A rental firm clears scrub from banks, firebreaks and forest edges. Nobody should ride on or walk beside such work: the slopes are steep, stumps are hidden and wood flies. The firm needs a radio-controlled tracked mulcher, a diesel carrier that pushes a mulching head and is steered from a safe distance.

Each unit meets a new operator every few days, gets driven into stumps and travels by trailer every week. The firm's yard has hand tools only, so wearing pieces must be replaceable with them. Young stems must be bent forward before they are cut, debris must be held back, and the head must come off so that the carrier can take other attachments.

The maker is a steel fabricator and will build 150 a year. Its press brake gives 160 t, and dies pay only for pieces that repeat by the thousand. The works cost should stay under €70,000, engine and hydraulics included.

| Need | Target or limit |
|---|---|
| Size on the trailer | 3.8 m long, 1.9 m wide, 1.5 m high at most |
| Mass | 3.2 t at most |
| Engine and supply | 55 kW, 12 V |
| Cut | at least 1.3 m wide, no strips left standing; stems to 100 mm |
| Height of cut | from 20 mm or less to at least 75 mm |
| Attachment carried | 815 kg |
| Travel | at least 7 km/h |
| Slope | 35° in any direction |
| Mean ground pressure | 50 kPa at most |
| Running time on one fill | 3 h at 60 % load |
| Air temperature | -15 to 40 °C |
| Control | 120 m radio range; stops from the machine, the operator or a lost signal |

**Design reasoning**

## What slopes and stumps ask for

I plan on 2,800 kg. These cases size the machine:

- **Pushing a stem that stands:** the tracks slip at about 2,800 × 9.81 × 0.7 = 19 kN.
- **Climbing 35°:** 2,800 × 9.81 × sin 35° = 15.8 kN.
- **Lifting 815 kg**, 967 mm from the lift's pivot: 7.7 kNm, and about 8.3 kNm with the arms.
- **One tooth at full bite:** 73 × 25 mm at an assumed 15 N/mm² = 27 kN.

## Narrow on the trailer, wide on the bank

| Choice | Taken | Rejected, and why |
|---|---|---|
| Stance | Track frames slide 200 mm a side: 1,540 to 1,940 mm wide | Fixed wide: 1,940 mm breaks the 1.9 m limit. Fixed narrow: the track's middle stays 620 mm out, not 820 |
| Rotor drive | Motor inboard, toothed belt | Motor on the rotor's end: 200 mm outside the end plate, where the belt guard takes 121, and first to meet a stump |
| Cutters | Fixed teeth with limiter rings | Swinging hammers: nothing limits their bite, and 42 pivots wear |
| Structure | Cut plate and tube, welded | Castings: patterns for 150 machines a year don't fit the cost |

With the centre of mass an assumed 650 mm up, the machine tips about a track's middle at 44° drawn in and 52° spread.

Each track frame has two 100 × 100 × 10 beams in sleeves through the hull. Spread, the pads bear 238 and 451 mm from the middle. If the front beam carries 12 kN, its outer pad takes 12 × (820 - 238) / 213 = 33 kN. A 20 mm doubler therefore backs the front sleeve there. Shimmed acetal pads let the tubes stay as rolled, which saves machining.

## Track drive and tension

Bought wheel drives bring motor, gearbox, brake and face seal in one unit. At a pitch radius of 219 mm, the two pull 2 × 2,400 / 0.219 = 21.9 kN rated, against 15.8 kN for the climb. At 102 rpm, 16 teeth of 86 mm pitch give 8.4 km/h.

A hydraulic cylinder tensions each idler, with an accumulator as its recoil spring. The drive's peak pulls the idler back with about 2 × 3,050 / 0.219 = 28 kN. The accumulator yields from 14.5 N/mm² × 1,963 mm² = 28.5 kN. That margin is thin, and frost takes it: charged at 20 °C, the nitrogen yields at -15 °C from 28.5 × 258 / 293 = 25 kN, and hard reversing then slackens the track. A higher charge must be worked out before release.

## A rotor meant to leave no strips

Twenty-one lanes at 70 mm pitch carry tips 73 mm wide: 20 × 70 + 73 = 1,473 mm. Neighbours overlap by 3 mm, over the rings between them. The tips run at 203 mm radius and the rings end at 178, so no tooth bites deeper than 25 mm.

The motor turns at 2,440 rpm and the 32:36 pulleys bring the rotor to 2,170, or 46 m/s at the tips. Its 215 Nm gives only 215 × 36/32 / 0.203 = 1.2 kN there, so a full bite lives on the rotor's inertia. The bite limit matters more than a larger motor would.

At 110 L/min and 300 bar the rotor alone can ask 55 kW. An anti-stall control must slow tracks and rotor together.

A roller behind the rotor sets the height of cut. Three rows of holes put the teeth about 11, 49 or 87 mm above the ground. A hydraulic front flap and a curtain of 42 chains hold debris back.

## Lift, hitch and push frame

Two 63/35 cylinders lift by pulling, 38.8 kN each at 180 bar. Their lever is shortest at the bottom, 180 mm: 2 × 38.8 × 0.180 = 14.0 kNm against 8.3.

The head hangs by two hooks on a 950 × 220 × 20 plate and is drawn up by twelve M16 screws, so a yard can change it. The push bar stands 945 mm above the plate's middle, so 19 kN makes 18 kNm. The lower six screws hold this at 188 mm from the plate's top edge, about 16 kN each if they share evenly.

On each side of the push frame, the post and brace stand 102 mm apart at the feet. Half the push, 721 mm higher, puts 9.5 × 721 / 102 = 67 kN into each. M16 grade 10.9 bolts hold them in double shear. Doublers of 12 mm wear plate spread this load inside the shell.

## Power, oil and wiring

The engine lies lengthwise, with all pumps but the fan's ahead of its flywheel and the cooler behind. Rotor and tracks have closed circuits; a gear pump feeds the cylinders and another the fan. The cooler sheds 0.45 kW/K. With an assumed 14 kW of heat, the oil stands 14 / 0.45 = 31 K above the air, or 71 °C at 40 °C.

Five hoses reach the head through screw couplings beside the nose and bow freely over the lift. The rotor's speed cable parts at a screwed M12 plug there, on a plate welded to the deck. The track hoses hang in loops with slack for the 200 mm of widening.

The stop button and the receiver each break two channels, which drop two force-guided relays. Pumps centre, brakes close and the engine stops.

## Pieces and how they are made

| Pieces | Material | Process |
|---|---|---|
| Hull, sleeves, beams, lift, hitch | S355 | laser, brake, saw; welded |
| Track frame halves; tanks | S235 | laser, brake; welded |
| Head shell, end plates, skid soles, limiter rings, sprockets | wear steel 450 HB | laser; shell and soles bent |
| Engine hoods, nose | DC01, 2 mm | laser, rolls or brake |
| Teeth | 42CrMo4, bought carbide tips | drop forged, milled, brazed, hardened |
| Tooth holders | S355 | drop forged, drilled |
| Track rollers | C45 | turned |
| Track axles, lift and cylinder pins | 42CrMo4 | turned; bearing faces hardened and ground |
| Rotor's stub shafts | 42CrMo4 | turned |
| Slide pads | acetal | turned |
| Push frame | S355 tube | sawn, welded |

Teeth and holders are worth a die each: they repeat 42 × 150 = 6,300 times a year, and their shape doesn't come out of plate or bar.

Bought: engine, pumps, motors, cylinders, wheel drives, tracks, cooler, bearings, controller and radio.

## Building it and opening it again

The hull is welded first and the lift pinned on. The tracks are levered onto their frames with the idlers drawn back, and the track units slide in. Tray, tanks, power pack, deck and cooler follow. The finished head is hooked on, and the hoods close the machine.

In the yard the nose tips forward 75° and uncovers battery, air cleaner and filler caps, and a hatch opens under the sump. Teeth, skids and counter blade come off with screws.

## Against the brief

| Target | Verdict |
|---|---|
| Size | Met without the winch: about 3.4 m with the flap closed, 1,715 mm wide, 1,360 mm high at carrying height; to be checked with it |
| Mass | To be weighed: the 2,800 kg estimate leaves 400 kg for the winch and the ribs. At 3.2 t, 1.14 times as much, the climb takes 18 kN and the push reaches 22 kN, which the ribs must bear |
| 55 kW, 12 V | Met |
| Width of cut | Width met: 1,473 mm. Of the 3 mm overlap, two teeth can lose 2 × 0.75 in their screw holes and an assumed 2 × 0.5 in the welding jig, which leaves 0.5. The tips' own tolerance and wear come off that, so a cut without strips isn't shown: the jig's tolerance has to be fixed and worn tips tried |
| Stems bent forward and cut, to 100 mm | To be tested |
| Height of cut | Met: about 11 to 87 mm |
| 815 kg | Met at both ends of the lift |
| Speed | Met: 8.4 km/h without leakage, and still above 7 if pump and motor together lose 10 % |
| 35° slope | Pull met. Grip has no reserve at the assumed 0.7, since tan 35° = 0.70; grip, tipping and engine oil supply to be tested. Facing downhill with the head at carrying height, the machine has the rotor's axis 978 mm ahead of the front lower roller; the centre of mass lengthwise, and the angle at which it tips forward, must be worked out first. So that it can't slide down a bank, the carrier needs a winch with its rope anchored above; pull, place and control have to be worked out, as valve block and controller have no outlet free, and it adds mass and cost |
| Ground pressure | Met as a mean: 27.5 kN / (2 × 0.3 × 1.117 m) = 41 kPa, or 47 at 3.2 t; the head loads the front more |
| 3 h | Met on level ground: 33 kW at an assumed 0.27 L/kWh take 9 L/h, and about 32 usable litres last 3.5 h. On a bank the pick-up draws air sooner; the time left there has to be worked out |
| -15 to 40 °C | To be tested |
| Radio and stops | 150 m receiver; the operator's transmitter is bought separately; range and stop circuit to be tested |
| Debris | To be tested |
| Wear changed with hand tools | Met for teeth, skids and counter blade. A sprocket comes off only with the track removed and the whole drive unbolted, because the frame's rear toe stands in front of it. Missed for limiter rings and tooth holders, which are welded. The yard can swap the whole rotor instead, if the firm will keep a spare, which is still to be asked: with pulley, caps, circlip and the wrap rings' front halves off, two M12 × 60 screws in the jack threads of each bearing block draw it off. They reach 60 - 20 = 40 mm, and the idle side needs 33. The stub shafts then unscrew, and a hand hoist must take the rotor's weight |
| Head comes off | Met: twelve screws, five couplings and the speed cable's plug free it |
| 160 t brake | Missed by the shell: 1.4 × 1,400 × 1,500 × 10² / 100 = 2,940 kN. Its two bends need an outside brake of over 300 t, to which the maker has yet to agree; otherwise the shell must be redrawn |
| €70,000 | Not costed. Welded plate, unmachined slides, bought drives and one die each for teeth and holders serve it |

The weakest spot is the shell under the push frame. With a stem against one arm only, I estimate 1,040 MPa against a yield near 1,200. That is too little for welded plate that also holds debris back. To keep the shell at 10 mm, ribs must carry the feet's load into the end plates; their size has to be worked out, they add some mass, and the shell still needs a test.

The model that follows doesn't yet show the winch or the ribs at the push frame's feet. No machine should be released before both are in.

design.py (build123d, millimetres) builds the pieces and their assembly, and ends with product, the parts list, where each made piece names the folder of its shop programs. Its other words: bodies: what moves as one, the first standing still; joins: how the copies of a body hold; joints: a tree, each at 0 in the pose drawn; stops: copies that meet at the end of a range; loops: pins that close a linkage; couples: gears, screws, belts and cables; rolls: how it runs on the floor; cables: drawn only; order: each copy with the way it comes from, and how far; show: about six seconds of the product at work; along: threaded on before the wire is fixed; carries: the load of its use; yearly: how many are made in a year; spec: the ratings, loads, sizes and flows of such a product; drives: what moves each axis; tools: tool points with their payload. Part 1 of 8:

FILE: design.py
"""Radio-controlled tracked forestry mulcher: diesel-hydraulic carrier and fixed-tooth head.

X points forward, Y left, Z up; the origin lies on the ground under the sprockets' axis.
Each piece is drawn about the datum of its weldment. Outlines are (x, z) or (x, z, corner radius).
"""

from functools import cache
from math import acos, asin, atan2, cos, degrees, hypot, pi, radians, sin, tan

from build123d import *


CUT = Mode.SUBTRACT
SIDE, CROSS = Plane.XZ, Plane.YZ
SIDES = (-1, 1)  # right, left
UP, DOWN, FORWARD, BACK, LEFT, RIGHT = (0, 0, 1), (0, 0, -1), (1, 0, 0), (-1, 0, 0), (0, 1, 0), (0, -1, 0)
THROUGH = 2000
CLEAR = {3: 3.4, 4: 4.5, 6: 6.6, 8: 9, 10: 11, 12: 13.5, 16: 17.5, 20: 21}  # ISO 273 clearance holes
PITCH = {3: 0.5, 4: 0.7, 6: 1, 8: 1.25, 10: 1.5, 12: 1.75, 16: 2, 20: 2.5}
HEXAGON = {6: (10, 4), 8: (13, 5.3), 10: (16, 6.4), 12: (18, 7.5), 16: (24, 10), 20: (30, 12.5)}  # ISO 4017: across flats, head
CAP_HEAD = {3: 5.5, 4: 7, 6: 10, 8: 13, 10: 16, 12: 18}  # ISO 4762
NUT_H = {8: 6.8, 10: 8.4, 12: 10.8, 16: 14.8, 20: 18}  # ISO 4032
CUT_PLAY, PLATE_PLAY = 0.4, 0.8  # a pin or welded boss in a laser-cut hole; a loose pin or spigot in plate from 20 thick
RUN_PLAY = 0.08  # a journal in its bush
TUBE_PLAY, PLUG_PLAY = 3, 0.3  # a welded ring on a tube as rolled; a disc or hub, turned to suit its own tube's bore
PRESS, BUSH_PRESS = 0.02, 0.06  # a bearing's ring on its seat; what a bush is sold larger than its H7 housing
HUB_PLAY = 0.02  # h8 under a taper bush
LEAD_IN = 1
EDGE_BREAK = (0.2, 0.5)  # brushed onto the cut edges of steel sheet and plate; they are drawn square
LOCK_WASHER = (13, 19.5, 2)  # wedge lock pair, M12

# ---- Tracks: 300 x 86 rubber on steel cores
TRACK_Y, TRACK_W, TRACK_PITCH, CARCASS = 620, 300, 86, 34
LUG_H, LUG_BASE, LUG_TOP = 26, 52, 28
LUG_SECTIONS = [(20, 0, LUG_H), (100, 0, LUG_H), (TRACK_W / 2 - 1, 18, 8)]  # from the middle, sweep, height
HORN_H, HORN_BASE, HORN_TOP, HORN_FROM, HORN_W = 28, 36, 16, 17, 20
WINDOW_L, WINDOW_W = 49, 30
SPROCKET, SPROCKET_R, SPROCKET_TEETH, WHEEL_T = (0, 262), 202, 16, 25
SPROCKET_TOOTH = [(195, -24), (230, -10, 6), (230, 10, 6), (195, 24)]
IDLER, IDLER_R, IDLER_PLUG_AT = (1342, 225), 155, 23  # a little above the rollers' line; drawn right back, it clears the last roller's hub
IDLER_WINDOWS, IDLER_WINDOW_PCD, IDLER_WINDOW_D = 6, 180, 60
ROLLER_R, ROLLER_X, ROLLER_PITCH, ROLLER_COUNT = 82, 277, 210, 5
LOWER_ROLLERS = [(ROLLER_X + k * ROLLER_PITCH, LUG_H + CARCASS + ROLLER_R) for k in range(ROLLER_COUNT)]
UPPER_ROLLERS, UPPER_ROLLER_R = [(375, 490), (965, 475)], 65
ROLLER_HUB_R, ROLLER_WAIST, ROLLER_TREAD, ROLLER_BORE, ROLLER_GAP = 34, 42, 84, 44, 1.5
AXLE_D, AXLE_THREAD, AXLE_END, AXLE_WASHER = 35, 20, 30, (21, 50, 6)
AXLE_SPIGOT_D, IDLER_SPIGOT_D, THRUST_PLAY = 25, 28, 0.2
END_COLLAR_BORE, END_COLLAR_D, END_COLLAR_FLANGE, END_COLLAR_PRESS = IDLER_SPIGOT_D, 53, 3, 0.04  # H7/s6 on the axle
BUSH_D, BUSH_L, BUSH_FLANGE_D, BUSH_FLANGE, BUSH_POCKET_D = 45, 36, 54, 4, 55
ROLLER_SEAL, SEAL_RECESS, OIL_PLUG = (42, 58, 7), 15, (10, 1, 8)  # bore, outside, width; DIN 906 thread, pitch, length
DRUM_D, DRUM_END, DRUM_FLANGE_D, SPROCKET_PCD, DRUM_CAP_PCD, DRIVE_SCREWS = 205, 130, 270, 240, 140, 8
DRIVE_PILOT, DRIVE_FLANGE_D, DRIVE_FLANGE_T, DRIVE_PCD, DRIVE_SEAL, DRIVE_BACK = 180, 250, 20, 220, 70, 195

# ---- Track frames
FRAME_W, FRAME_T, FRAME_BEND, FRAME_LOW, FRAME_TOP = 220, 8, 10, 112, 312
FRAME_OUT, FRAME_IN = FRAME_W / 2, FRAME_W / 2 - FRAME_T
FRAME_SIDE = [(118, 140, 22), (230, 232, 20), (233, 290), (233, FRAME_TOP), (1385, FRAME_TOP), (1385, 292), (1425, 286, 25), (1430, 200, 60), (1395, 135, 60), (1335, FRAME_LOW, 60), (150, FRAME_LOW, 22)]
IDLER_SLOT_X, IDLER_SLOT_W = 1130, 84
EAR_T, DRIVE_PLATE_T, DRIVE_PLATE_R = 10, 25, 135
REAR_EAR = [(236, 272, 6), (262, 272, 6), (264, 338, 15), (385, 405, 30), (432, 462, 25), (408, 516, 20), (335, 516, 30), (240, 452, 20)]
FRONT_EAR = [(1395, 256, 15), (1395, 306, 15), (1075, 312, 50), (1028, 345, 50), (1008, 450, 40), (998, 502, 18), (928, 502, 18), (920, 445, 40), (950, 262, 50)]
DRIVE_ARM = [(0, 132), (215, 175, 20), (430, 175, 20), (430, 325, 20), (400, 334), (0, 392)]
SCRAPER_X, SCRAPER_H = 244, 130
HATCH, HATCH_SIZE, HATCH_OPENING, HATCH_SCREW_PITCH, COVER_T = (765, 250), (165, 66), (76, 38), 120, 3
HATCH_SCREWS = [(HATCH[0] + s * HATCH_SCREW_PITCH / 2, HATCH[1]) for s in SIDES]
LASHINGS, LASHING_SWING, LASHING_RING, LASHING_WIRE, LASHING_CLIP = [(275, 232), (1296, 222)], 40, (72, 62), 14, (34, 40, 22)
FORK_T, YOKE_T, SLIDE_PLAY, END_PLAY, TENSION_RANGE = 20, 25, 1, 0.5, (-50, 40)  # drawn back, the idler lets the track's horns over its rim
FORK_Y, FORK_LOW, FORK_TOP, FORK_BACK = FRAME_IN - SLIDE_PLAY - FORK_T / 2, 185, 265, 1155
FORK_ARM = [(FORK_BACK, 231), (1225, 231, 15), (1245, FORK_LOW, 5), (1385, FORK_LOW, 5), (1385, FORK_TOP, 5), (FORK_BACK, FORK_TOP)]
IDLER_WALL = FORK_Y - FORK_T / 2 - CUT_PLAY / 2
UPPER_GUIDE = [(1215, FORK_TOP + SLIDE_PLAY, 3), (1400, FORK_TOP + SLIDE_PLAY, 3), (1400, 286, 3), (1215, 286, 3)]
LOWER_GUIDE = [(1212, 118, 3), (1345, 118, 10), (1400, 160, 10), (1400, FORK_LOW - SLIDE_PLAY, 3), (1212, FORK_LOW - SLIDE_PLAY, 3)]
GUIDE_SCREWS = [(1230 + 42 * k, 137) for k in range(3)]
RAM, RAM_L, RAM_D, RAM_BORE, RAM_ROD, RAM_BASE, RAM_PISTON = (880, IDLER[1]), 195, 60, 50, 30, 30, 30  # in line with the idler's axle
RAM_SEAT_W, RAM_HOSE_Z, RAM_HOSE_HOLE_D = 72, 276, 30
YOKE_LOW, YOKE_TOP, FRAME_RIB_XS = 228, 301, (285, 375)
ACCUMULATOR, ACCUMULATOR_D, ACCUMULATOR_L, ACCUMULATOR_CAP = (630, 251), 96, 185, (28, 16)  # it takes the ram's oil when the idler recoils, and pushes it back
ACCUMULATOR_NECK, ACCUMULATOR_NUT = (33, 1.5, 22), (46, 10)  # thread, pitch and length; across flats and height

# ---- Widening: square beams on acetal pads in sleeves through the hull
BEAM_XS, BEAM_Z, BEAM, BEAM_WALL, BEAM_GAP, WIDENING = (330, 930), 260, 100, 10, 5, 200
BEAM_L = TRACK_Y - FRAME_OUT - BEAM_GAP
SLEEVE, SLEEVE_WALL, SLEEVE_L = 130, 10, 964
COLLAR_RIM, COLLAR_T, DOUBLER_W, DOUBLER_T, DOUBLER_FROM = 30, 20, 110, 20, 195  # round each mouth, and over the outer pad's whole way on the front sleeve
DOUBLER_SLOT, DOUBLER_SLOTS = (60, 26), (248, 329, 410)  # for plug welds
PAD_D, PAD_T, PAD_STEM_D, PAD_STEM_L, PAD_AT = 60, 3.3, 20, 11, (33, 246)
PAD_SHIM = 1.5  # packed from 0 to 3 at assembly, to suit the tubes as rolled and welded
WIDEN_X, WIDEN_BASE_Y = sum(BEAM_XS) / 2, 100
LUG_T, LUG_R, EYE_R = 10, 28, 22

# ---- Cylinders, 180 bar: bore, rod, tube, pin, eye width, neck, base, piston, gland, closed length
WIDEN_CYLINDER = dict(bore=50, rod=25, tube=60, pin=20, eye_w=25, neck=24, base=18, piston=32, gland=65, closed=375)
FLAP_CYLINDER = dict(WIDEN_CYLINDER, bore=40, tube=50, piston=55, closed=333)  # its stroke is the flap's range
LIFT_CYLINDER = dict(bore=63, rod=35, tube=75, pin=30, eye_w=35, neck=42, base=28, piston=105, gland=67, closed=456)  # its stroke is the lift's range
LIFT_STROKE, FLAP_STROKE = 160, 135
ROD_SHOWN, PORT_D, PORT_H = 12, 22, 10
CLEVIS_Y = WIDEN_CYLINDER["eye_w"] / 2 + 0.5 + LUG_T / 2
CLEVIS_GRIP = 2 * CLEVIS_Y + LUG_T
PIN_HEAD, PIN_RIM, PIN_FLATS, PIN_PINCH = 8, 6, {20: 27, 30: 36, 40: 46}, 0.2  # the nut stops on a shoulder so much short of the fork's width
PIN_STOP = (15, 40)  # welded beside a flat of each lift pin

# ---- Hull
HULL_Y, HULL_T, HULL_BEND, FLOOR_Z, DECK_Z, DECK_T = 320, 8, 20, 195, 665, 8
HULL_IN = HULL_Y - HULL_T
BELLY = [(-585, 478), (-325, 388), (-196, FLOOR_Z - HULL_T), (1365, FLOOR_Z - HULL_T), (1365, DECK_Z - DECK_T)]
HULL_SIDE = [(-600, 462, 10), (-333, 378, 30), (-202, 182, 30), (1375, 182, 38), (1375, DECK_Z, 5), (790, DECK_Z), (790, 750, 10), (730, 750, 10), (730, 678), (720, 678), (-295, 785, 5)]
SHELF_SPAN = (-205, 108)
SUMP_HATCH_X, SUMP_OPENING, SUMP_HATCH, SUMP_HATCH_T = -20, (220, 180), (290, 250), 4  # under the engine's drain plug; the bay is washed out through it
SUMP_SCREWS = [(SUMP_HATCH_X + a * 128, b * 108) for a in SIDES for b in SIDES]
SERVICE_OPENING = [(-30, 520, 20), (620, 520, 20), (620, 605, 20), (-30, 672, 20)]
SERVICE_PANEL = [(-105, 505, 8), (712, 505, 8), (712, 624, 8), (-105, 710, 8)]
SERVICE_SCREWS = [(-80, 678), (-80, 525), (690, 604), (690, 525)]
MOTOR_HOSE_HOLE, MOTOR_HOSE_HOLE_D, WIDEN_HOLE = (0, 272), 120, (80, 130)
BUTTRESS, BUTTRESS_Z, BUTTRESS_H, BUTTRESS_T = [(200, 0), (295, 140), (540, 140), (635, 0)], 326, 102, 4
TAB, TAB_T = 40, 10
DECK_SPAN, DECK_TAB_XS = (470, 1365), (495, 765, 1334)
DECK_HOLES, DECK_HOLE = [(926, -228), (926, 228)], (108, 140)
TRAY_SPAN, TRAY_W, TRAY_T, TRAY_Z, TRAY_OPENING = (305, 965), 540, 8, BEAM_Z + SLEEVE / 2, (200, 220)
TRAY_NECK_Y, TRAY_WINGS = 190, (425, 850)  # its ends pass between the engine's front bearers and between the sleeve's doublers
TRAY_SCREWS = [(x, s * 105) for x in BEAM_XS for s in SIDES]

# ---- Engine hood: its datum is the front end of the rails' top face
HOOD_DATUM, HOOD_SLOPE = (725, 0, 690), 6
HOOD = Pos(HOOD_DATUM) * Rot(0, HOOD_SLOPE, 0)
HOOD_Y, HOOD_H, HOOD_R, HOOD_T, HOOD_GAP = 360, 362, 170, 2, 3
HOOD_REAR, HOOD_REAR_LEAN, HOOD_SEAM, HOOD_SEAM_LEAN, PANEL_H = -935, 38, -385, 20, 150
RAIL_L, RAIL_H, RAIL_W, TUBE_WALL = 1030, 60, 40, 4
POST_W, POST_H, POST_T, POST_FOOT_H = 40, 188, 8, 14
VENT_W, VENT_PITCH, VENT_LEAN = 13, 32, 30
SIDE_VENT_L, SIDE_VENT_ROWS, PANEL_VENTS, FRONT_VENTS = 62, (46, 110), (0, 1, 2, 3, 4, 5, 6, 8, 9, 10, 11, 12, 13), 9
VENT_MARGIN, SHOULDER_VENT_L = 66, 72
REAR_SHOULDER_VENTS = [(32, 0, 9), (56, 0, 14), (80, 0, 17)]  # degrees up the shoulder, first and last pitch from the seam
FRONT_SHOULDER_VENTS = [(10, 0, 11), (34, 0, 11), (57, 0, 12), (80, 0, 12)]
HOOD_SCREW_EDGE, HOOD_SCREW_HS = 20, (22, 130, 170)
TAIL_PIPE, TAIL_PIPE_D, TAIL_PIPE_WALL, TAIL_HOLE_D = (583, 916), 50, 2, 96
TAIL_PIPE_Y, TAIL_PIPE_RUN, TAIL_PIPE_R, TAIL_PIPE_TURN, TAIL_PIPE_END = -215, 85, 100, 25, 80
TAIL_SOCKET = 30
FRONT_HOOP = dict(width=70, depth=50, half=345, height=477, radius=165)
FRONT_HOOP_X, FRONT_HOOP_FOOT, RAIL_SCREW_AT = HOOD_DATUM[0] + FRONT_HOOP["width"] / 2, 560, 245
FRONT_HOOP_SCREWS = [(FRONT_HOOP_X, z) for z in (635, 727)]
HOOP_SPACER, RAIL_SPACER, SPACER_PLAY = (10.5, 14, FRONT_HOOP["depth"]), (8.4, 11, RAIL_W), 0.5  # they keep the screws from crushing the tubes
REAR_HOOP = dict(width=50, depth=40, half=340, height=402, radius=180)
REAR_HOOP_AT = HOOD * Pos(HOOD_REAR, 0, 0) * Rot(0, -HOOD_REAR_LEAN, 0) * Pos(-REAR_HOOP["width"] / 2 - HOOD_GAP, 0, 45)
REAR_HOOP_BOLTS = (22, 70)
HOOP_GUSSET, HOOP_GUSSET_T = [(-258, 630, 8), (-140, 638, 8), (-222, 800, 30), (-283, 900, 8), (-322, 876, 8), (-272, 780, 30)], 8
GUSSET_SCREW_AT, GUSSET_SPACER, GUSSET_EYE, GUSSET_EYE_D = (62, -10), (*HOOP_SPACER[:2], RAIL_W), (-215, 698), 14

# ---- Nose
NOSE_REAR, NOSE_FRONT = (800, 300, 1035, 100), (1368, 262, 892, 45)  # x, half width, top, shoulder
NOSE_R, NOSE_LOW = 55, DECK_Z + 4
NOSE_BUFFER, NOSE_BUFFER_X = (40, 16), 1005  # the latches draw the nose down onto these
NOSE_HINGE, NOSE_OPEN, NOSE_SWING_R = (1376, 897), 75, 579  # it tips forward; its rear edge clears the hoop
LEAF_W, LEAF_T, LEAF_KNUCKLE_D, LEAF_PIN_D, LEAF_SCREW_Y = 120, 4, 14, 8, 40
FACE_LEAF, FACE_LEAF_SCREW_Z, NOSE_LEAF, NOSE_LEAF_SCREW_AT = (836, 878, 888), 850, (538, 590), 552
NOSE_TAPER = degrees(atan2(NOSE_REAR[1] - NOSE_FRONT[1], NOSE_FRONT[0] - NOSE_REAR[0]))
NOSE_SLOPE = degrees(atan2(NOSE_REAR[2] - NOSE_FRONT[2], NOSE_FRONT[0] - NOSE_REAR[0]))
NOSE_TOP = Pos(NOSE_REAR[0], 0, NOSE_REAR[2]) * Rot(0, NOSE_SLOPE, 0)
SCOOP, SCOOP_AT, RIDGE, RIDGE_AT = (120, 130, 42), 22, (385, 90, 18), 150  # length, width, height
NOSE_VENT, NOSE_VENT_AT, NOSE_VENT_PITCH, NOSE_VENTS = (84, 11), (1175, 745), 26, 8
SCOOP_OPENING, FILLER_OPENING, FILLER_OPENING_AT = (80, 100), (200, 110), (1235, 772)
FACE_X, FACE_T, FACE_FOOT, FACE_SCREW_Y = 1362, 3, 45, 200
LAMP_Y, LAMP_Z, LAMP = 160, 864, (100, 28, 16)
LATCH_X, LATCH_Z = 828, 845
LATCH_PIVOT, LATCH_BAR, LATCH_W, LATCH_GRIP, LATCH_D, LATCH_PIN_D = (-33, 20), 27, 12, 48, 14, 5  # up the flank and out from it
LATCH_PLATE, LATCH_PLATE_T, LATCH_PLATE_GAP = (56, -20), 6, 3  # width and top
LATCH_FOOT, LATCH_FOOT_T, LATCH_SCREWS = (42, 20), 2.5, [(s * 15, LATCH_PIVOT[0]) for s in SIDES]
LATCH_OPEN = 180 + degrees(asin((LATCH_PIVOT[1] - LATCH_D / 2 - LATCH_PLATE_GAP - LATCH_PLATE_T) / (LATCH_BAR - LATCH_PIVOT[0])))
COUPLING_X, COUPLING_COVER_Y, COUPLING_COVER_Z = 945, 398, (606, 796)
COUPLING_COVER_T, COUPLING_COVER_BEND = 6, 12
COUPLING_Y, COUPLING_ZS, COUPLING_D, COUPLING_L = -352, (762, 704, 646), 44, 270
ELBOW_X, ELBOW_END, DRAIN_NOTCH, LIFT_HOSE_HOLE, LIFT_HOSE_HOLE_D = 895, 328, (64, 26), (950, 575), 56
ELBOW_NOTCH = ((ELBOW_X + 32, 655), (ELBOW_X - 16, 758), 64)  # ends and width: it swings off the hoses with the nose
ROTOR_STUD, FLAP_STUD = (30, 2, 16, 36), (16, 1.5, 5, 22)  # ISO 8434-1 20S and 8S: thread, pitch, bore, swivel nut
ROTOR_LOCK_NUT, FLAP_LOCK_NUT = (41, 10), (22, 6)  # across flats, height
STUD_L, STUD_ENGAGED = 36, 15  # the lock nut clamps the bulkhead; the elbow seats on the stud's end, clear of it
FLAP_COUPLING_ZS, FLAP_COUPLING_D, FLAP_COUPLING_L, FLAP_COUPLING_TOP = (735, 685), 28, 130, 765
SPEED_PLUG, PLUG_STUD, PLUG_L, PLUG_NUT = (1360, -291, 733), (12, 1, 16), 20, (16, 4)  # on the front of its plate; thread, pitch, length; across flats, height
PLUG_PLATE_T, PLUG_PLATE_W, PLUG_PLATE_TOP = 6, 38, 748

# ---- Cooler housing: its datum is the top of the rear shelf
REAR = Pos(-403, 0, 565) * Rot(0, -10, 0)
HOUSING_PLAN = [(100, 300), (0, 370), (-160, 370), (-288, 242)]
HOUSING_H, HOUSING_SLOPE, HOUSING_T, HOUSING_BEND, SHELF_T, ROOF_T = 605, 15, 3, 4, 8, 6
HOUSING_NOTCH = [(110, 340), (35, 525), (-8, 525), (-8, 700), (110, 700)]
HOUSING_SCREW_XS, GRILLE_SCREW_Y = (-130, -35), 150
HOUSING_BOLTS = [(-24, 536), (-24, 576)]
HOUSING_VENT, HOUSING_VENT_XS, HOUSING_VENT_FROM, HOUSING_VENT_PITCH, HOUSING_VENT_ROWS = (46, 11), (-112, -52), 62, 24, 17
HOUSING_WEBS = (3, 9)  # rows of the flank that stay closed
LOUVRE_ROWS = {0.3: 12, 0.72: 17}  # place across the front facet: slots
GRILLE_VENT, GRILLE_COLUMNS, GRILLE_COLUMN_PITCH, GRILLE_ROWS, GRILLE_ROW_PITCH = (104, 11), 4, 114, 26, 15
STOP_BUTTON, AERIAL_AT = (170, 475), (-150, 0)
ROOF = Pos(0, 0, HOUSING_H) * Rot(0, -HOUSING_SLOPE, 0)
CREST, CREST_Y, CREST_T = [(-215, 0), (-14, 0), (20, 40, 10), (48, 78, 6), (-190, 96, 6)], -150, 8
HOOK_D, HOOK_R, HOOK_STEM, HOOK_TURN, HOOK_TIP, HOOK_AT, HOOK_LEAN = 10, 28, 50, 120, 22, (18, 48), 32
COOLER = (-200, -100, -290, 290, 0, 520)
COWL_X, COWL_RIM, SHROUD_T, FAN_X, FAN_Z, FAN_D, FAN_BLADES = -28, 32, 3, -62, 262, 440, 7
FAN_SLOT, FAN_SLOT_PITCH, FAN_SLOT_GRID = (84, 8), (90, 12), (5, 37)
SHROUD_SCREWS = [(s * 272, z) for z in (30, 495) for s in SIDES]
FAN_BRIDGE_X, FAN_BRIDGE_W, FAN_BRIDGE_T, FAN_BRIDGE_Y, FAN_SCREW_Y, FAN_PILOT = 15, 90, 4, 240, 48, 50
COOLER_PORTS, COOLER_PORT_D, COOLER_PORT_X = [(s * 232, z) for s in SIDES for z in (75, 450)] + [(-180, 486)], 36, -16  # oil right, water left, and the inlet for the case oil
COOLER_SCREWS = [(x, s * 305) for x in (-180, -120) for s in SIDES]
HEADER_TANK, COOLANT_FILLER, COOLANT_HOLE_D = (-120, -34, -280, 200, 520, 560, 14), (-77, 130), 90

# ---- Engine and pumps, about the crank's axis at the flywheel housing's face; blocks are x0, x1, y0, y1, z0, z1, edge radius
CRANK = (400, 0, 560)
OIL_FILLER, OIL_FILLER_HOLE_D = (-520, -50), 84  # its cap stands out of the hood
ENGINE_BLOCKS = [(-620, -110, -135, 135, -90, 260, 20), (-590, -140, -115, 115, -222, -80, 30), (-610, -120, -110, 110, 250, 375, 12), (-595, -135, -80, 80, 365, 445, 30),
                 (-650, -610, -150, 150, -70, 300, 18), (-560, -170, 100, 175, 285, 355, 25), (-560, -170, -165, -100, 280, 335, 22), (-650, -610, -278, -110, 25, 135, 6)]  # block, sump, head, rocker cover, gear case, manifolds, auxiliary drive
ENGINE_ROUNDS = [((-685, 0, 0), FORWARD, 160, 40), ((-685, 0, 210), FORWARD, 120, 40), ((-680, 205, 190), FORWARD, 135, 190), ((-330, 170, 40), FORWARD, 95, 220),
                 ((-410, -205, 300), FORWARD, 125, 55), ((-360, -205, 300), FORWARD, 60, 60), ((-305, -205, 300), FORWARD, 115, 55), ((-400, -130, 90), RIGHT, 92, 125),
                 ((*OIL_FILLER, 440), UP, 40, 160), ((*OIL_FILLER, 596), UP, 56, 20), ((-490, 0, -220), DOWN, 24, 14)]  # pulleys, alternator, starter, turbocharger, oil filter, filler with dipstick, drain plug
BELL_D, BELL_L, BELL_PILOT, BELL_PCD, BELL_SCREWS, BELL_DEPTH = 404, 120, 361.95, 381, 12, 50  # SAE 4 flywheel housing
FLYWHEEL_D, FLYWHEEL_PCD, FLYWHEEL_SCREWS = 215.9, 200, 6  # SAE 6.5 flywheel
ENGINE_FEET, FOOT_Z, FOOT_T = [(x, s * 250) for x in (-560, -50) for s in SIDES], -90, 14  # the front pair on the flywheel housing
BUFFER_D, BUFFER_H, BUFFER_STUD, BUFFER_NECK, BEARER_W, BEARER_L, BEARER_H = 75, 50, 47, 30, 130, 110, 70
REBOUND = (13, 60, 22)  # the mount's lower cushion
FAN_PUMP = Pos(-610, -208, 80)  # the engine's SAE A auxiliary drive
PUMP_PLATE_T, PUMP_PLATE_D, HUB_REACH = 20, 416, 5
# SAE J744: pilot, bolt spacing, shaft, its length, the pilot's length; the splines are drawn plain
SAE_A, SAE_B, SAE_C, SAE_FLANGE_T = (82.55, 106.4, 15.9, 32, 6), (101.6, 146, 25, 46, 9.5), (127, 114.5, 31.2, 56, 12.5), 16  # 9 teeth; B-B shaft, 15 teeth; four bolts, 14 teeth
SAE_C_SCREWS = [(y, z) for y in (-SAE_C[1] / 2, SAE_C[1] / 2) for z in (-SAE_C[1] / 2, SAE_C[1] / 2)]
PUMP_PILOT, BELL_SPIGOT = SAE_C[0] + 0.05, (BELL_PILOT - 0.08, 4)
ROTOR_PUMP_L, TRACK_PUMP_L, GEAR_PUMP_L, PUMP_BODY, PUMP_NECK, PUMP_COIL_Z = 190, 270, 90, 150, 60, 56
PUMP_XS = PUMP_PLATE_T, PUMP_PLATE_T + ROTOR_PUMP_L, PUMP_PLATE_T + ROTOR_PUMP_L + TRACK_PUMP_L
STAY_T, STAY_FOOT_W, STAY_FOOT_Z, STAY_SEAT, STAY_SEAT_X, STAY_SCREW_Y = 10, 134, (-198, -150), (50, 84), 450, 26  # it props the pumps' tail off the flywheel housing
BATTERY_AT, BATTERY, STRAP_W, STRAP_T, STRAP_FOOT = (1153, 0), (315, 175, 190), 30, 3, 36
STRAP_X, MAIN_FUSE, BOARD_FUSE_AT, BOARD_FUSE = 1212, (-18, 18, -60, 18, 0, 28, 5), (835, 245), (56, 24, 30)
BATTERY_POSTS = [(-125, 55), (125, 55)]  # plus, minus
VALVE_AT, VALVE, VALVE_SECTIONS = (660, -205), (300, 110, 90), 7
FILTER_AT, FILTER_D, FILTER_H = (475, 205), 76, 170  # in the valve block's return
SUCTION_FILTER_AT, SUCTION_FILTER_D, SUCTION_FILTER_H, SUCTION_FILTER_BLOCK = (675, 205), 110, 235, 62  # in at its foot, out at its head
PRESSURE_SENSOR = (22, 36)  # on each tension section
UNIT_FOOT, UNIT_EAR = 8, 14  # flange of a bought unit: thickness, and reach to its screw
SILENCER_D, SILENCER_L, CLEANER_AT, CLEANER_D, CLEANER_L = 210, 420, (895, 0, 850), 170, 340
CONTROLLER_AT, CONTROLLER = (1120, -183), (150, 120, 45)
ENGINE_ECU_AT, ENGINE_ECU = (765, -80), (110, 150, 36)
RECEIVER_AT, RECEIVER = (780, 130), (100, 130, 55)
SOUNDER_AT, SOUNDER, SOUNDER_MOUTH, SOUNDER_PLUG_D, SOUNDER_PLUG_Z = (815, -240), (66, 36, 66), (50, 8), 16, 20
ISOLATOR_AT = (840, 560)
RELAY_BOX_AT, RELAY_BOX, BOX_WALL, BOX_POST, BOX_GLAND_D, BOX_GLAND_YS = (1120, 181), (150, 130, 56), 3, 8, 12, (-37, -19, 1, 19, 36)
BOX_GLAND_Z, SOCKET_L, TERMINAL_X = 18, 14, -47
BOARD, BOARD_T, BOARD_HOLE_D = (110, 110), 1.6, 3.2
BOARD_HOLES = [(a * 50, b * 50) for a in SIDES for b in SIDES]
LID_SCREWS = [(a * 68, b * 58) for a in SIDES for b in SIDES]
TANK_X, TANK_Y, TANK, TANK_T, TANK_FOOT = 1162, 136, (316, 256, 434), 3, (40, 200, 15)  # 34 litres each
TANK_FOOT_X, TANK_SCREW_Y, TANK_LIP = 110, 70, 4
NECK_X, NECK_D, NECK_BORE, NECK_H, NECK_THREAD = 105, 60, 50, 50, 16  # M60 x 2 filler
OIL_PORTS, FUEL_PORTS = [(-104, 250), (-44, 240)], [(100, 160), (-64, 160)]  # thermometer, filter's return; return, feed
MAIN_PORTS = [(88, 185), (0, 185), (-88, 185), (44, 370)]  # suction of the charge pumps, the fan's pump and the valve block's pump; cooler's return
MAIN_SOCKET, MAIN_UNION = (42, 56, 16), (50, 10, 31)  # M42 x 2; across flats, height and bore
TANK_SOCKET, SENDER_AT, SENDER_PROBE, THERMOMETER_PROBE, ACCESS_D = (20, 32, 12), (83, 90), (12, 436), (8, 45), 50
FUEL_FILTER_AT, FUEL_FILTER_D, FUEL_FILTER_H, FUEL_FILTER_EARS = (110, 258, 505), 80, 170, 130  # behind the left service panel
EARTH_POINT = (450, 292, 450)
DIP_TUBE_D, DIP_TUBE_WALL, DIP_TUBE = 25, 2, (50, 65, 90, 82)  # run, radius, turn, drop
MAIN_TUBE_D, SUCTION_TUBE, RETURN_TUBE = 35, (70, 90, 90, 70), (180, 90, 90, 180)  # the return ends deep in the oil, at the far end of the tank

# ---- Lift
LIFT_PIVOT, LIFT_ANCHOR, LIFT_EYE, LIFT_Y, LIFT_RANGE = (1130, 280), (1050, 500), (1610, 420), 376, (-14.8, 28.1)  # the head lands at -8
LIFT_T, LIFT_PIN_D, LIFT_BOSS_D, LIFT_BOSS_L, LIFT_BUSH_D = 15, 40, 70, 81, 44
LIFT_NIPPLE = Pos(LIFT_BOSS_D / 2, 0, LIFT_BOSS_L / 2) * Rot(0, 90, 0)  # it feeds the gap between the two bushes
LIFT_CHEEK = [(996, 222, 8), (1190, 222, 50), (1190, 320, 50), (1095, 550, 45), (996, 550, 8)]
CHEEK_GAP, CHEEK_WEB_X, CHEEK_WEB_Z, CHEEK_WEB_T = 82, 1008, (230, 542), 12
CHEEK_RIB_L, CHEEK_RIB_ZS = 54, (238, 415)
HITCH_W, HITCH_Z, HITCH_H, HITCH_T, HITCH_ROWS = 950, 40, 220, 20, 156  # its middle lies so far above the rotor's axis
HITCH_TOP = HITCH_Z + HITCH_H / 2
HITCH_SCREWS = [(s * y, HITCH_Z + k * HITCH_ROWS / 2) for s in SIDES for y in (110, LIFT_Y - 64, LIFT_Y + 64) for k in SIDES]  # on both sides of each pair of arms
HITCH_WASHER, HITCH_HOOK_T, HITCH_HOOK_W, HITCH_HOOK_DROP = (17, 40, 6), 15, 35, 20
LIFT_ARM = [(1072, 222, 56), (1560, 235, 60), (1720, 290), (1720, 490), (1590, 465, 35), (1530, 355, 60), (1072, 338, 56)]
ARM_Y = LIFT_CYLINDER["eye_w"] / 2 + 0.5 + LIFT_T / 2
LIFT_TUBE_AT, LIFT_TUBE, LIFT_TUBE_WALL = (1520, 300), 80, 8

# ---- Head: its datum is the rotor's axis
HEAD_DATUM = (2095, 0, 350)
HEAD = Pos(HEAD_DATUM)
MOUTH_Y, END_T = 750, 12
END_Y = MOUTH_Y + END_T
END_PLATE = [(-340, -190, 25), (-215, -205, 40), (25, -196, 100), (145, -168, 100), (290, -95, 30), (308, -4, 30), (300, 52, 15), (115, 214, 60), (62, 278, 30), (-10, 274, 30), (-120, 245, 40), (-330, 108, 30), (-352, 55, 30)]
SHELL, SHELL_T, SHELL_BEND = [(-220, -155), (-220, 91), (-91, 220), (20, 220)], 10, 30  # its rear wall stops all that would fly over the chain curtain
SHELL_DOUBLER, SHELL_DOUBLER_AT = (84, 250, 12), 58  # inside the shell, under the push frame's feet: size, and middle from the upper bend's corner
HEAD_BACK_X, BACK_T, BACK_BEND = -335, 8, 20
HEAD_BACK = [(-166, 170), (HEAD_BACK_X, 95), (HEAD_BACK_X, -66), (-230, -66)]
HEAD_RIB_YS, HEAD_RIB_T, HEAD_RIB_TOE = (-LIFT_Y, 0, LIFT_Y), 12, -190  # under the hitch hooks and the flap's anchor
HITCH_HOOK_TOE, FLAP_ANCHOR_TOE = -205, -118  # over its rib; on the shell
COUNTER_BLADE, COUNTER_Z, COUNTER_SCREW_PITCH, COUNTER_SCREWS = (1470, 90, 12), 0, 260, 6
WRAP_RING, WRAP_SCREW_R, WRAP_SCREW_ANGLES = (226, 272, 10), 122, (-65, 65, 115, 245)  # in halves round the drum's ends
ROTOR_D, ROTOR_WALL, ROTOR_L = 220, 20, 1494
LANES, LANE_PITCH, TOOTH_W, LANE_TURN = 21, 70, 53, 180 * 8 / 21  # two teeth a lane cut 1473 wide
TIP_W, TOOTH_FLARE_Z, TOOTH_FLARE_R = 73, (179, 184), 5  # each head spreads over the limiter rings, so that neighbouring lanes overlap
LIMITER_D, LIMITER_T = 356, 10
LIMITER_LANDS, LIMITER_LAND_W = 3, 12
SEAT_X, TOOTH_SCREW_Y, TOOTH_SCREW_Z, HOLDER_T, FORGE_DRAFT = -15, 13, 154, 30, 5
TIP_BED, TIP_BED_R, TIP_LEDGE, TIP_BACK, BRAZE_GAP = (8, 188), 1, 11, 12, 0.1  # the carbide stands on a ledge and is backed to its top by steel
TOOTH_FACE = [(10, 128), (10, 164), (TIP_BED[0] + TIP_LEDGE, 172), (TIP_BED[0] + TIP_LEDGE, TIP_BED[1]), (*TIP_BED, TIP_BED_R), (TIP_BED[0], TIP_BED[1] + TIP_BACK)]
TOOTH = [*TOOTH_FACE, (SEAT_X, 192), (SEAT_X, 131)]
TIP_EDGE = [(20.5, 201), (19.5, 202)]  # a chamfered wedge of 73 degrees, on a circle of 406
HOLDER = [(SEAT_X, 90), (SEAT_X, 182), (SEAT_X - HOLDER_T, 174, 5), (SEAT_X - HOLDER_T, 134, 6), (-78, 96, 6), (-78, 60)]
DISC_Y, DISC_T, STUB_PILOT, STUB_PILOT_L, STUB_FLANGE_D, STUB_FLANGE_T, STUB_PCD, STUB_SCREWS = 695, 30, 60, 10, 130, 16, 100, 6
DISC_BOSS_D, DISC_BOSS_H, DISC_RIM = 136, 3, 21  # faced and bored on the welded rotor
BALANCE_R, BALANCE_ANGLE, BALANCE_T = (118, 165), 60, 10
BEARING, BEARING_Y, SEAL = (50, 90, 23), 750, (60, 80, 8)  # 22210 and its lip seal: bore, outside, width
BLOCK_D, BLOCK_T, BLOCK_SPIGOT_D, BLOCK_SPIGOT_L, BLOCK_PCD, BLOCK_SCREWS, CAP_T = 200, 20, 140, 30, 170, 6, 8
BLOCK_JACK_ANGLES = (60, 240)  # M12 threads between the block's screws, clear of the grease way
BEARING_FLOAT, NIPPLE_D, NIPPLE_THREAD, GREASE_WAY_L = 3, 6, 8, 60
COVER_HAT, COVER_RECESS = (100, 16), (70, 10)  # diameter and height: the idle stub floats in it
NIPPLE = Pos(-BLOCK_D / 2, 0, 11) * Rot(0, -79, 0)  # the way runs down to the bearing's grease groove
PULLEY_Y, PULLEY_W, PULLEY_FLANGE, PULLEY_SEAT_D, MOTOR_SHAFT_D = 800, 45, 3, 48, 45
TAPER_D, TAPER_ANGLE, TAPER_SLIT, TAPER_SCREW, TAPER_PCD = 85.7, 4, 2, (12, 25), 83
TAPER_SCREWS, TAPER_JACK = [polar(TAPER_PCD / 2, s * 85) for s in SIDES], polar(TAPER_PCD / 2, 180)  # a screw moved to the third hole frees the bush
END_THREAD, CIRCLIP = 24, (47, 57, 2)  # DIN 471 for a 50 shaft
KEY, KEY_DEPTH = (14, 9, 36), 5.5  # DIN 6885 A
BELT_PITCH, BELT_W, BELT_BACK, BELT_PLD, MOTOR_TEETH, ROTOR_TEETH, GROOVE_D = 14, 37, 4, 1.4, 32, 36, 8.6
BELT_CENTRES, BELT_ANGLE = 322, 132
BELT_LINE = Rot(0, -BELT_ANGLE, 0)  # x runs from the rotor to the motor
BELT_SLACKEN, BELT_TAKE_UP = 12, 6  # the motor slides so far in to free the belt, and so far out
MOTOR_D, MOTOR_L, MOTOR_NOSE, JACK_AT, JACK_ANGLE, JACK_BLOCK, JACK_SCREW_L = 122, 200, 42, 82, 14, (15, 40, 28), 50  # the jack screw passes beside the guard's post
GUARD_R, GUARD_T, GUARD_DEPTH, GUARD_POSTS, GUARD_POST_D = 133, 3, 112, (-116, 180, 436), 20
GUARD_VENT, GUARD_VENT_GROUPS, GUARD_VENT_PITCH, GUARD_VENTS = (125, 11), (25, 228), 25, 5
GUARD_EYE, GUARD_EYE_D = (-8, 0), 11
END_RIB, END_RIB_H, END_RIB_T = [(-332, -105), (-343, 48), (-318, 88)], 28, 6
DEFLECTOR, DEFLECTOR_T, DEFLECTOR_FOOT, DEFLECTOR_RIB_AT = [(-138, 0, 4), (33, 0, 4), (88, 96, 4), (-138, 96, 4)], 6, 208, (-132, 26)
DEFLECTOR_RISE = 68
SOLE, SOLE_W, SOLE_T, SOLE_BEND = [(-282, -182), (-215, -217), (25, -207), (150, -178), (306, -102), (320, -56)], 70, 8, 25
SKID_TOP, SKID_T, SKID_RIB_XS, SKID_RIB = [(312, 6, 10), (234, -55, 100), (106, -126, 150), (-85, -148, 200), (-328, -114, 10), (-334, -176, 10)], 10, (-195, 5), (55, 48)
SKID_SCREWS = [(52, -164), (272, -62)]
SUPPORT, SUPPORT_D, SUPPORT_WALL, SUPPORT_HUB_L, SUPPORT_HUB_Y, SUPPORT_RIM = (-315, -210), 100, 8, 80, 732, 55  # it lands just before the skids
SUPPORT_BEARING, SUPPORT_SEAL, SUPPORT_HUB_D, SUPPORT_RECESS = (35, 72, 23), (42, 72, 8), 98, 9  # 22207, packed with grease behind its seal
SUPPORT_SPIGOT_D, SUPPORT_SHIM = 22, (22.2, 40, 2)
BRACKET, BRACKET_T = [(-325, -84, 10), (-237, -84, 10), (-237, -168, 20), (-298, -240, 25), (-345, -240, 28), (-345, -170, 30)], 12
BRACKET_SCREWS = [(-305, -150), (-255, -150)]  # the second goes in from the inside
BRACKET_STEPS, BRACKET_STEP = 3, 25  # the teeth run about 11, 49 or 87 above the ground
CURTAIN, CURTAIN_STRANDS, CURTAIN_PITCH, CURTAIN_ROD_D, CURTAIN_PIN = (-390, -115), 42, 34.5, 12, (4, 24)  # behind the roller, which keeps the chains off the teeth
CURTAIN_LUGS, CURTAIN_LUG_T, CURTAIN_LUG_R, CURTAIN_LUG_FEET = 7, 8, 16, (-305, -245)
CURTAIN_W = CURTAIN_STRANDS * CURTAIN_PITCH
CURTAIN_PIN_Y = (CURTAIN_W + CURTAIN_LUG_T + CURTAIN_PIN[0]) / 2 + END_PLAY
CURTAIN_ROD_L = 2 * (CURTAIN_PIN_Y + CURTAIN_ROD_D)
CHAIN_D, CHAIN_PITCH, CHAIN_W, CHAIN_LINKS = 10, 28, 34, 4  # DIN 766

# ---- Flap: its datum is the hinge
FLAP_HINGE, FLAP_RANGE = (53, 238), (0, 95)
FLAP = HEAD * Pos(FLAP_HINGE[0], 0, FLAP_HINGE[1])
FLAP_Y, FLAP_T, FLAP_BEND, FLAP_RIB_T = 738, 5, 30, 8
HINGE_D, HINGE_WALL, HINGE_PIN_D, HINGE_BUSH, HINGE_BOSS_L, HINGE_END_PLAY = 40, 5, 25, (25, 28, 20), 70, 1.5
HINGE_LUG_T, HINGE_LUG_HEEL, STIFFENER_YS, STIFFENER_BACK = 20, -120, (-400, -84, 84, 400), [(-40, 262, 10), (-72, 150, 60), (-66, 70, 40), (-24, 4)]
LIP_ROOT, LIP_ANGLE, LIP_L = (-16, 298), 45, 58
FLAP_SKIN = [(0, HINGE_D / 2 + 0.7), (-22, 110), (-29, 170), (-27, 235), LIP_ROOT, (LIP_ROOT[0] + LIP_L * cos(radians(LIP_ANGLE)), LIP_ROOT[1] + LIP_L * sin(radians(LIP_ANGLE)))]
FLAP_RIB = [(-24, -28, 22), (28, -28, 22), (26, 60, 100), (24, 290, 20), (6, 322, 8), (-22, 304, 8), (-35, 235, 100), (-37, 165, 100)]
FLAP_RIB_EYE, FLAP_RIB_EYE_D = (7, 295), 14
LIP = Pos(LIP_ROOT[0], 0, LIP_ROOT[1]) * Rot(0, -LIP_ANGLE, 0)
RUBBER_SPAN, RUBBER_T, CLAMP_BAR_W, CLAMP_BAR_T, LIP_SCREW_AT, LIP_SCREW_PITCH, LIP_SCREW_COUNT = (12, 172), 10, 40, 5, 36, 180, 8
LIP_SCREWS = [(LIP_SCREW_AT, (k - (LIP_SCREW_COUNT - 1) / 2) * LIP_SCREW_PITCH) for k in range(LIP_SCREW_COUNT)]
LEVER_SEAT = Pos(FLAP_SKIN[0][0], 0, FLAP_SKIN[0][1]) * Rot(0, -degrees(atan2(FLAP_SKIN[1][1] - FLAP_SKIN[0][1], FLAP_SKIN[1][0] - FLAP_SKIN[0][0])), 0)
LEVER_BASE_SPAN, LEVER_BASE_W = (4, 86), 150
LEVER_SCREWS = [(x, s * 58) for x in (20, 66) for s in SIDES]
FLAP_EYE, FLAP_ANCHOR = (-75, 52), (-355, 275)  # the eye about the hinge, the anchor about the rotor
FLAG_L, FLAG_W, FLAG_T, FLAG_ANGLE = 48, 38, 6, 235

# ---- Push frame, about the rotor's axis
PUSH_Y, PUSH_TUBE, PUSH_WALL, BRACE_TUBE, PUSH_SLEEVE_D, PUSH_PLATE_T = 610, 50, 5, 45, 25, 12
PUSH_GRIP, PUSH_BOLT_L, PUSH_BOLT_THREAD = PUSH_TUBE + CUT_PLAY + 2 * PUSH_PLATE_T, 100, 38
POST_FOOT, KNEE, ARM_TOP, BRACE_FOOT, BRACE_TOP, TUBE_END = (-20, 264), (-62, 708), (155, 960), (-122, 264), (-115, 740), 28
BAR_W, BAR_H, BAR_WALL, BAR_Y, HORN_L, HORN_SWEEP, BAR_CAP_T = 70, 50, 6, 650, 155, 28, 3
KNEE_PLATE = [(-154, 728, 22), (-134, 776, 22), (22, 806, 5), (-46, 715), (-42, 635, 5), (-76, 635, 5)]
FOOT_PLATE_TOP = [(12, 296, 26), (-147, 296, 26)]


# ======================================================================== drawing aids

def path(points, closed=False):
    """Lines through (x, y) points; a third number rounds that corner."""
    spots, corners = [Vector(p[0], p[1]) for p in points], []
    for k, (point, spot) in enumerate(zip(points, spots)):
        if len(point) < 3:
            corners.append([spot])
            continue
        a, b = (spots[k - 1] - spot).normalized(), (spots[(k + 1) % len(spots)] - spot).normalized()
        half = acos(a.dot(b)) / 2
        reach = point[2] / tan(half)
        corners.append([spot + a * reach, spot + (a + b).normalized() * (point[2] / sin(half) - point[2]), spot + b * reach])
    edges = []
    for corner, following in zip(corners, corners[1:] + [corners[0] if closed else None]):
        if len(corner) == 3:
            edges.append(Edge.make_three_point_arc(*corner))
        if following:
            edges.append(Edge.make_line(corner[-1], following[0]))
    return Wire(edges)

def outline(points):
    area = sum(a[0] * b[1] - a[1] * b[0] for a, b in zip(points, [*points[1:], points[0]]))
    return Face(path(points if area > 0 else points[::-1], closed=True))


def shifted(points, by):
    """The line through the points, moved to its left."""
    spots = [Vector(p[0], p[1]) for p in points]
    normals = [Vector(a.Y - b.Y, b.X - a.X).normalized() for a, b in zip(spots, spots[1:])]
    moved = [p + (m + n) * (by / (1 + m.dot(n))) for p, m, n in zip(spots, [normals[0], *normals], [*normals, normals[-1]])]
    return [(p.X, p.Y) for p in moved]


def bent(points, left_turn, right_turn):
    """The points, with one radius where the line turns left and another where it turns right."""
    inner = [(*b, left_turn if (b[0] - a[0]) * (c[1] - b[1]) > (b[1] - a[1]) * (c[0] - b[0]) else right_turn) for a, b, c in zip(points, points[1:], points[2:])]
    return [points[0], *inner, points[-1]]


def folded(points, thickness, radius):
    """Section of a folded sheet that lies to the left of the points; radius is the inside one."""
    return outline(bent(points, radius + thickness, radius) + bent(shifted(points, thickness), radius, radius + thickness)[::-1])


def oblong(x0, x1, y0, y1, radius=3):
    return outline([(x0, y0, radius), (x1, y0, radius), (x1, y1, radius), (x0, y1, radius)])


def half_section(points):
    """Half of a turned piece from (radius, z) points; a third number chamfers that corner."""
    out = []
    for k, p in enumerate(points):
        here = Vector(p[0], p[1])
        ends = [here + (Vector(q[0], q[1]) - here).normalized() * p[2] for q in (points[k - 1], points[(k + 1) % len(points)])] if len(p) > 2 else [here]
        out += [(e.X, e.Y) for e in ends]
    return SIDE * outline(out)


def hollow_section(width, height, wall):
    with BuildSketch(mode=Mode.PRIVATE) as section:
        RectangleRounded(width, height, 2 * wall)
        RectangleRounded(width - 2 * wall, height - 2 * wall, wall, mode=CUT)
    return section.sketch.face()


def holes(points, d):
    with Locations(*points):
        Circle(d / 2, mode=CUT)


def slots(points, length, width, angle=0):
    with Locations(*points):
        SlotOverall(length, width, rotation=angle, mode=CUT)


def block(x0, x1, y0, y1, z0, z1, radius=0, mode=Mode.ADD):
    box = Solid.make_box(x1 - x0, y1 - y0, z1 - z0, Plane((x0, y0, z0)))
    add(box.fillet(radius, box.edges().filter_by(Axis.Z)) if radius else box, mode=mode)


def boss(start, way, d, length, mode=Mode.ADD):
    extrude(Face(Wire.make_circle(d / 2, Plane(start, z_dir=way))), length, dir=way, mode=mode)


def bores(starts, way, d, depth):
    for start in starts:
        boss(start, way, d, depth, CUT)


def polar(radius, angle, centre=(0, 0)):
    return centre[0] + radius * cos(radians(angle)), centre[1] + radius * sin(radians(angle))


def ring(d, count, centre=(0, 0)):
    return [polar(d / 2, (k + 0.5) * 360 / count, centre) for k in range(count)]


def row(count, pitch):
    return [(k - (count - 1) / 2) * pitch for k in range(count)]


def span(a, b):
    return hypot(b[0] - a[0], b[1] - a[1])


def slope(a, b):
    return degrees(atan2(b[1] - a[1], b[0] - a[0]))


def between(a, b, share):
    return tuple(p + (q - p) * share for p, q in zip(a, b))


def on_line(a, b, x):
    return between(a, b, (x - a[0]) / (b[0] - a[0]))


def spot(place, x=0, y=0, z=0):
    return tuple((place * Pos(x, y, z)).position)


def side_view(place, x, z):
    return spot(place, x, 0, z)[::2]


def across(point, y, way):
    """At (x, z) and y, with the piece's z axis pointing left (1) or right (-1)."""
    return Pos(point[0], y, point[1]) * Rot(-90 * way, 0, 0)


def lengthwise(x, y, z, way=1):
    """With the piece's z axis pointing forward (1) or back (-1)."""
    return Pos(x, y, z) * Rot(0, 90 * way, 0)


def toward(a, b, y=0):
    """At a, with the piece's x axis pointing to b."""
    return Pos(a[0], y, a[1]) * Rot(0, -slope(a, b), 0)


def pair(y, base=Pos()):
    return [base * Pos(0, s * y, 0) for s in SIDES]


# ======================================================================== standard parts

def make_bolt(d, length):
    """ISO 4017."""
    with BuildPart() as bolt:
        with BuildSketch():
            RegularPolygon(HEXAGON[d][0] / 2, 6, major_radius=False)
        extrude(amount=HEXAGON[d][1])
        boss((0, 0, 0), DOWN, d, length)
    return bolt.part


def make_socket_screw(d, length, head="cap"):
    """ISO 4762 cap, ISO 7380 button or ISO 10642 sunk head."""
    crown, key = {"cap": ([(d / 2, 0), (CAP_HEAD[d] / 2, 0), (CAP_HEAD[d] / 2, d)], 0.83 * d),
                  "button": ([(d / 2, 0), (0.875 * d, 0), (0.875 * d, 0.1 * d), (0.7 * d, 0.35 * d), (0.4 * d, 0.55 * d)], 0.625 * d),
                  "sunk": ([(d / 2, -0.62 * d), (1.12 * d, 0)], 0.6 * d)}[head]
    with BuildPart() as screw:
        revolve(half_section([(0, -length), (d / 2, -length), *crown, (0, crown[-1][1])]), Axis.Z)
        with BuildSketch(Plane.XY.offset(crown[-1][1])):
            RegularPolygon(key / 2, 6, major_radius=False)
        extrude(amount=-0.4 * d, mode=CUT)
    return screw.part


def make_set_screw(d, length):
    """ISO 4026, or a DIN 906 plug."""
    with BuildPart() as screw:
        boss((0, 0, 0), DOWN, d, length)
        with BuildSketch():
            RegularPolygon(d / 4, 6, major_radius=False)
        extrude(amount=-0.4 * d, mode=CUT)
    return screw.part


def make_nut(d, locking=True):
    """ISO 7040 with a nylon ring, or ISO 4032."""
    with BuildPart() as nut:
        with BuildSketch():
            RegularPolygon(HEXAGON[d][0] / 2, 6, major_radius=False)
        extrude(amount=NUT_H[d])
        if locking:
            boss((0, 0, NUT_H[d]), UP, 0.88 * HEXAGON[d][0], 0.3 * d)
        Hole(d / 2)
    return nut.part


def make_lock_nut(d, flats, height):
    """The thin, fine-threaded nut of a bulkhead stud."""
    with BuildPart() as nut:
        with BuildSketch():
            RegularPolygon(flats / 2, 6, major_radius=False)
            holes([(0, 0)], d)
        extrude(amount=height)
    return nut.part


def make_ring(bore, outside, width):
    """A washer, plain bush, lip seal or bearing ring."""
    with BuildPart() as part:
        with BuildSketch():
            Circle(outside / 2)
            Circle(bore / 2, mode=CUT)
        extrude(amount=width)
    return part.part


def make_spherical_ring(size, inner):
    """The rollers are drawn as one with the inner ring."""
    rings, race = make_ring(*size), size[1] / 2 - 5
    with BuildPart() as part:
        add(rings)
        with Locations((0, 0, size[2] / 2)):
            Sphere(race - 0.02, mode=Mode.INTERSECT) if inner else Sphere(race, mode=CUT)
    return part.part


def make_circlip():
    with BuildPart() as clip:
        add(make_ring(*CIRCLIP))
        block(0, CIRCLIP[1], -3, 3, 0, CIRCLIP[2], mode=CUT)
    return clip.part


def make_spring_pin(d, length):
    """ISO 8752, as it sits in its hole."""
    with BuildPart() as pin:
        revolve(half_section([(0.3 * d, 0), ((d + PRESS) / 2, 0, 0.4), ((d + PRESS) / 2, length, 0.4), (0.3 * d, length)]), Axis.Z)
        block(0, d, -0.2, 0.2, 0, length, mode=CUT)
    return pin.part


def make_grommet(hole):
    """It lines a hose hole in the hull's side."""
    r, half = hole / 2, HULL_T / 2
    with BuildPart() as grommet:
        revolve(half_section([(r - 3, -half - 3, 1.5), (r + 3, -half - 3, 1.5), (r + 3, -half), (r, -half), (r, half), (r + 3, half), (r + 3, half + 3, 1.5), (r - 3, half + 3, 1.5)]), Axis.Z)
    return grommet.part


def make_edge_grommet(length, width):
    """Rubber channel round an opening of the deck or the tray."""
    with BuildPart() as grommet:
        for lip, half in ((6, HULL_T / 2 + 3), (0, HULL_T / 2)):
            with BuildSketch():
                RectangleRounded(length + 6, width + 6, 28)
                RectangleRounded(length - lip, width - lip, 25 - lip / 2, mode=CUT)
            extrude(amount=half, both=True, mode=Mode.ADD if lip else CUT)
    return grommet.part


def make_tank_fitting(length):
    with BuildPart() as fitting:
        with BuildSketch():
            RegularPolygon(13.5, 6, major_radius=False)
        extrude(amount=length)
        boss((0, 0, 0), DOWN, TANK_SOCKET[0], TANK_SOCKET[2] - 1)
    return fitting.part


def make_roller_bush():
    r = (BUSH_D + BUSH_PRESS) / 2
    with BuildPart() as bush:
        revolve(half_section([(AXLE_D / 2, -BUSH_L), (r, -BUSH_L, LEAD_IN), (r, 0), (BUSH_FLANGE_D / 2, 0), (BUSH_FLANGE_D / 2, BUSH_FLANGE), (AXLE_D / 2, BUSH_FLANGE)]), Axis.Z)
    return bush.part


def make_key():
    width, height, length = KEY
    with BuildPart() as key:
        with BuildSketch(CROSS):
            SlotOverall(length, width, rotation=90)
        extrude(amount=height)
    return key.part


def cylinder_eye(size, x, way):
    with BuildSketch(SIDE, mode=Mode.PRIVATE) as eye:
        with Locations((x, 0)):
            Circle(size["pin"])
        with Locations((x + way * size["neck"] / 2, 0)):
            Rectangle(size["neck"], 1.6 * size["pin"])
        holes([(x, 0)], size["pin"] + 0.1)
    return eye.sketch


def eye_nipple(size, x):
    boss((x, 0, size["pin"] - 2), UP, NIPPLE_D, 12)


def cylinder_ports(size):
    return size["neck"] + size["base"] + 4, size["closed"] - size["neck"] - ROD_SHOWN - size["gland"]
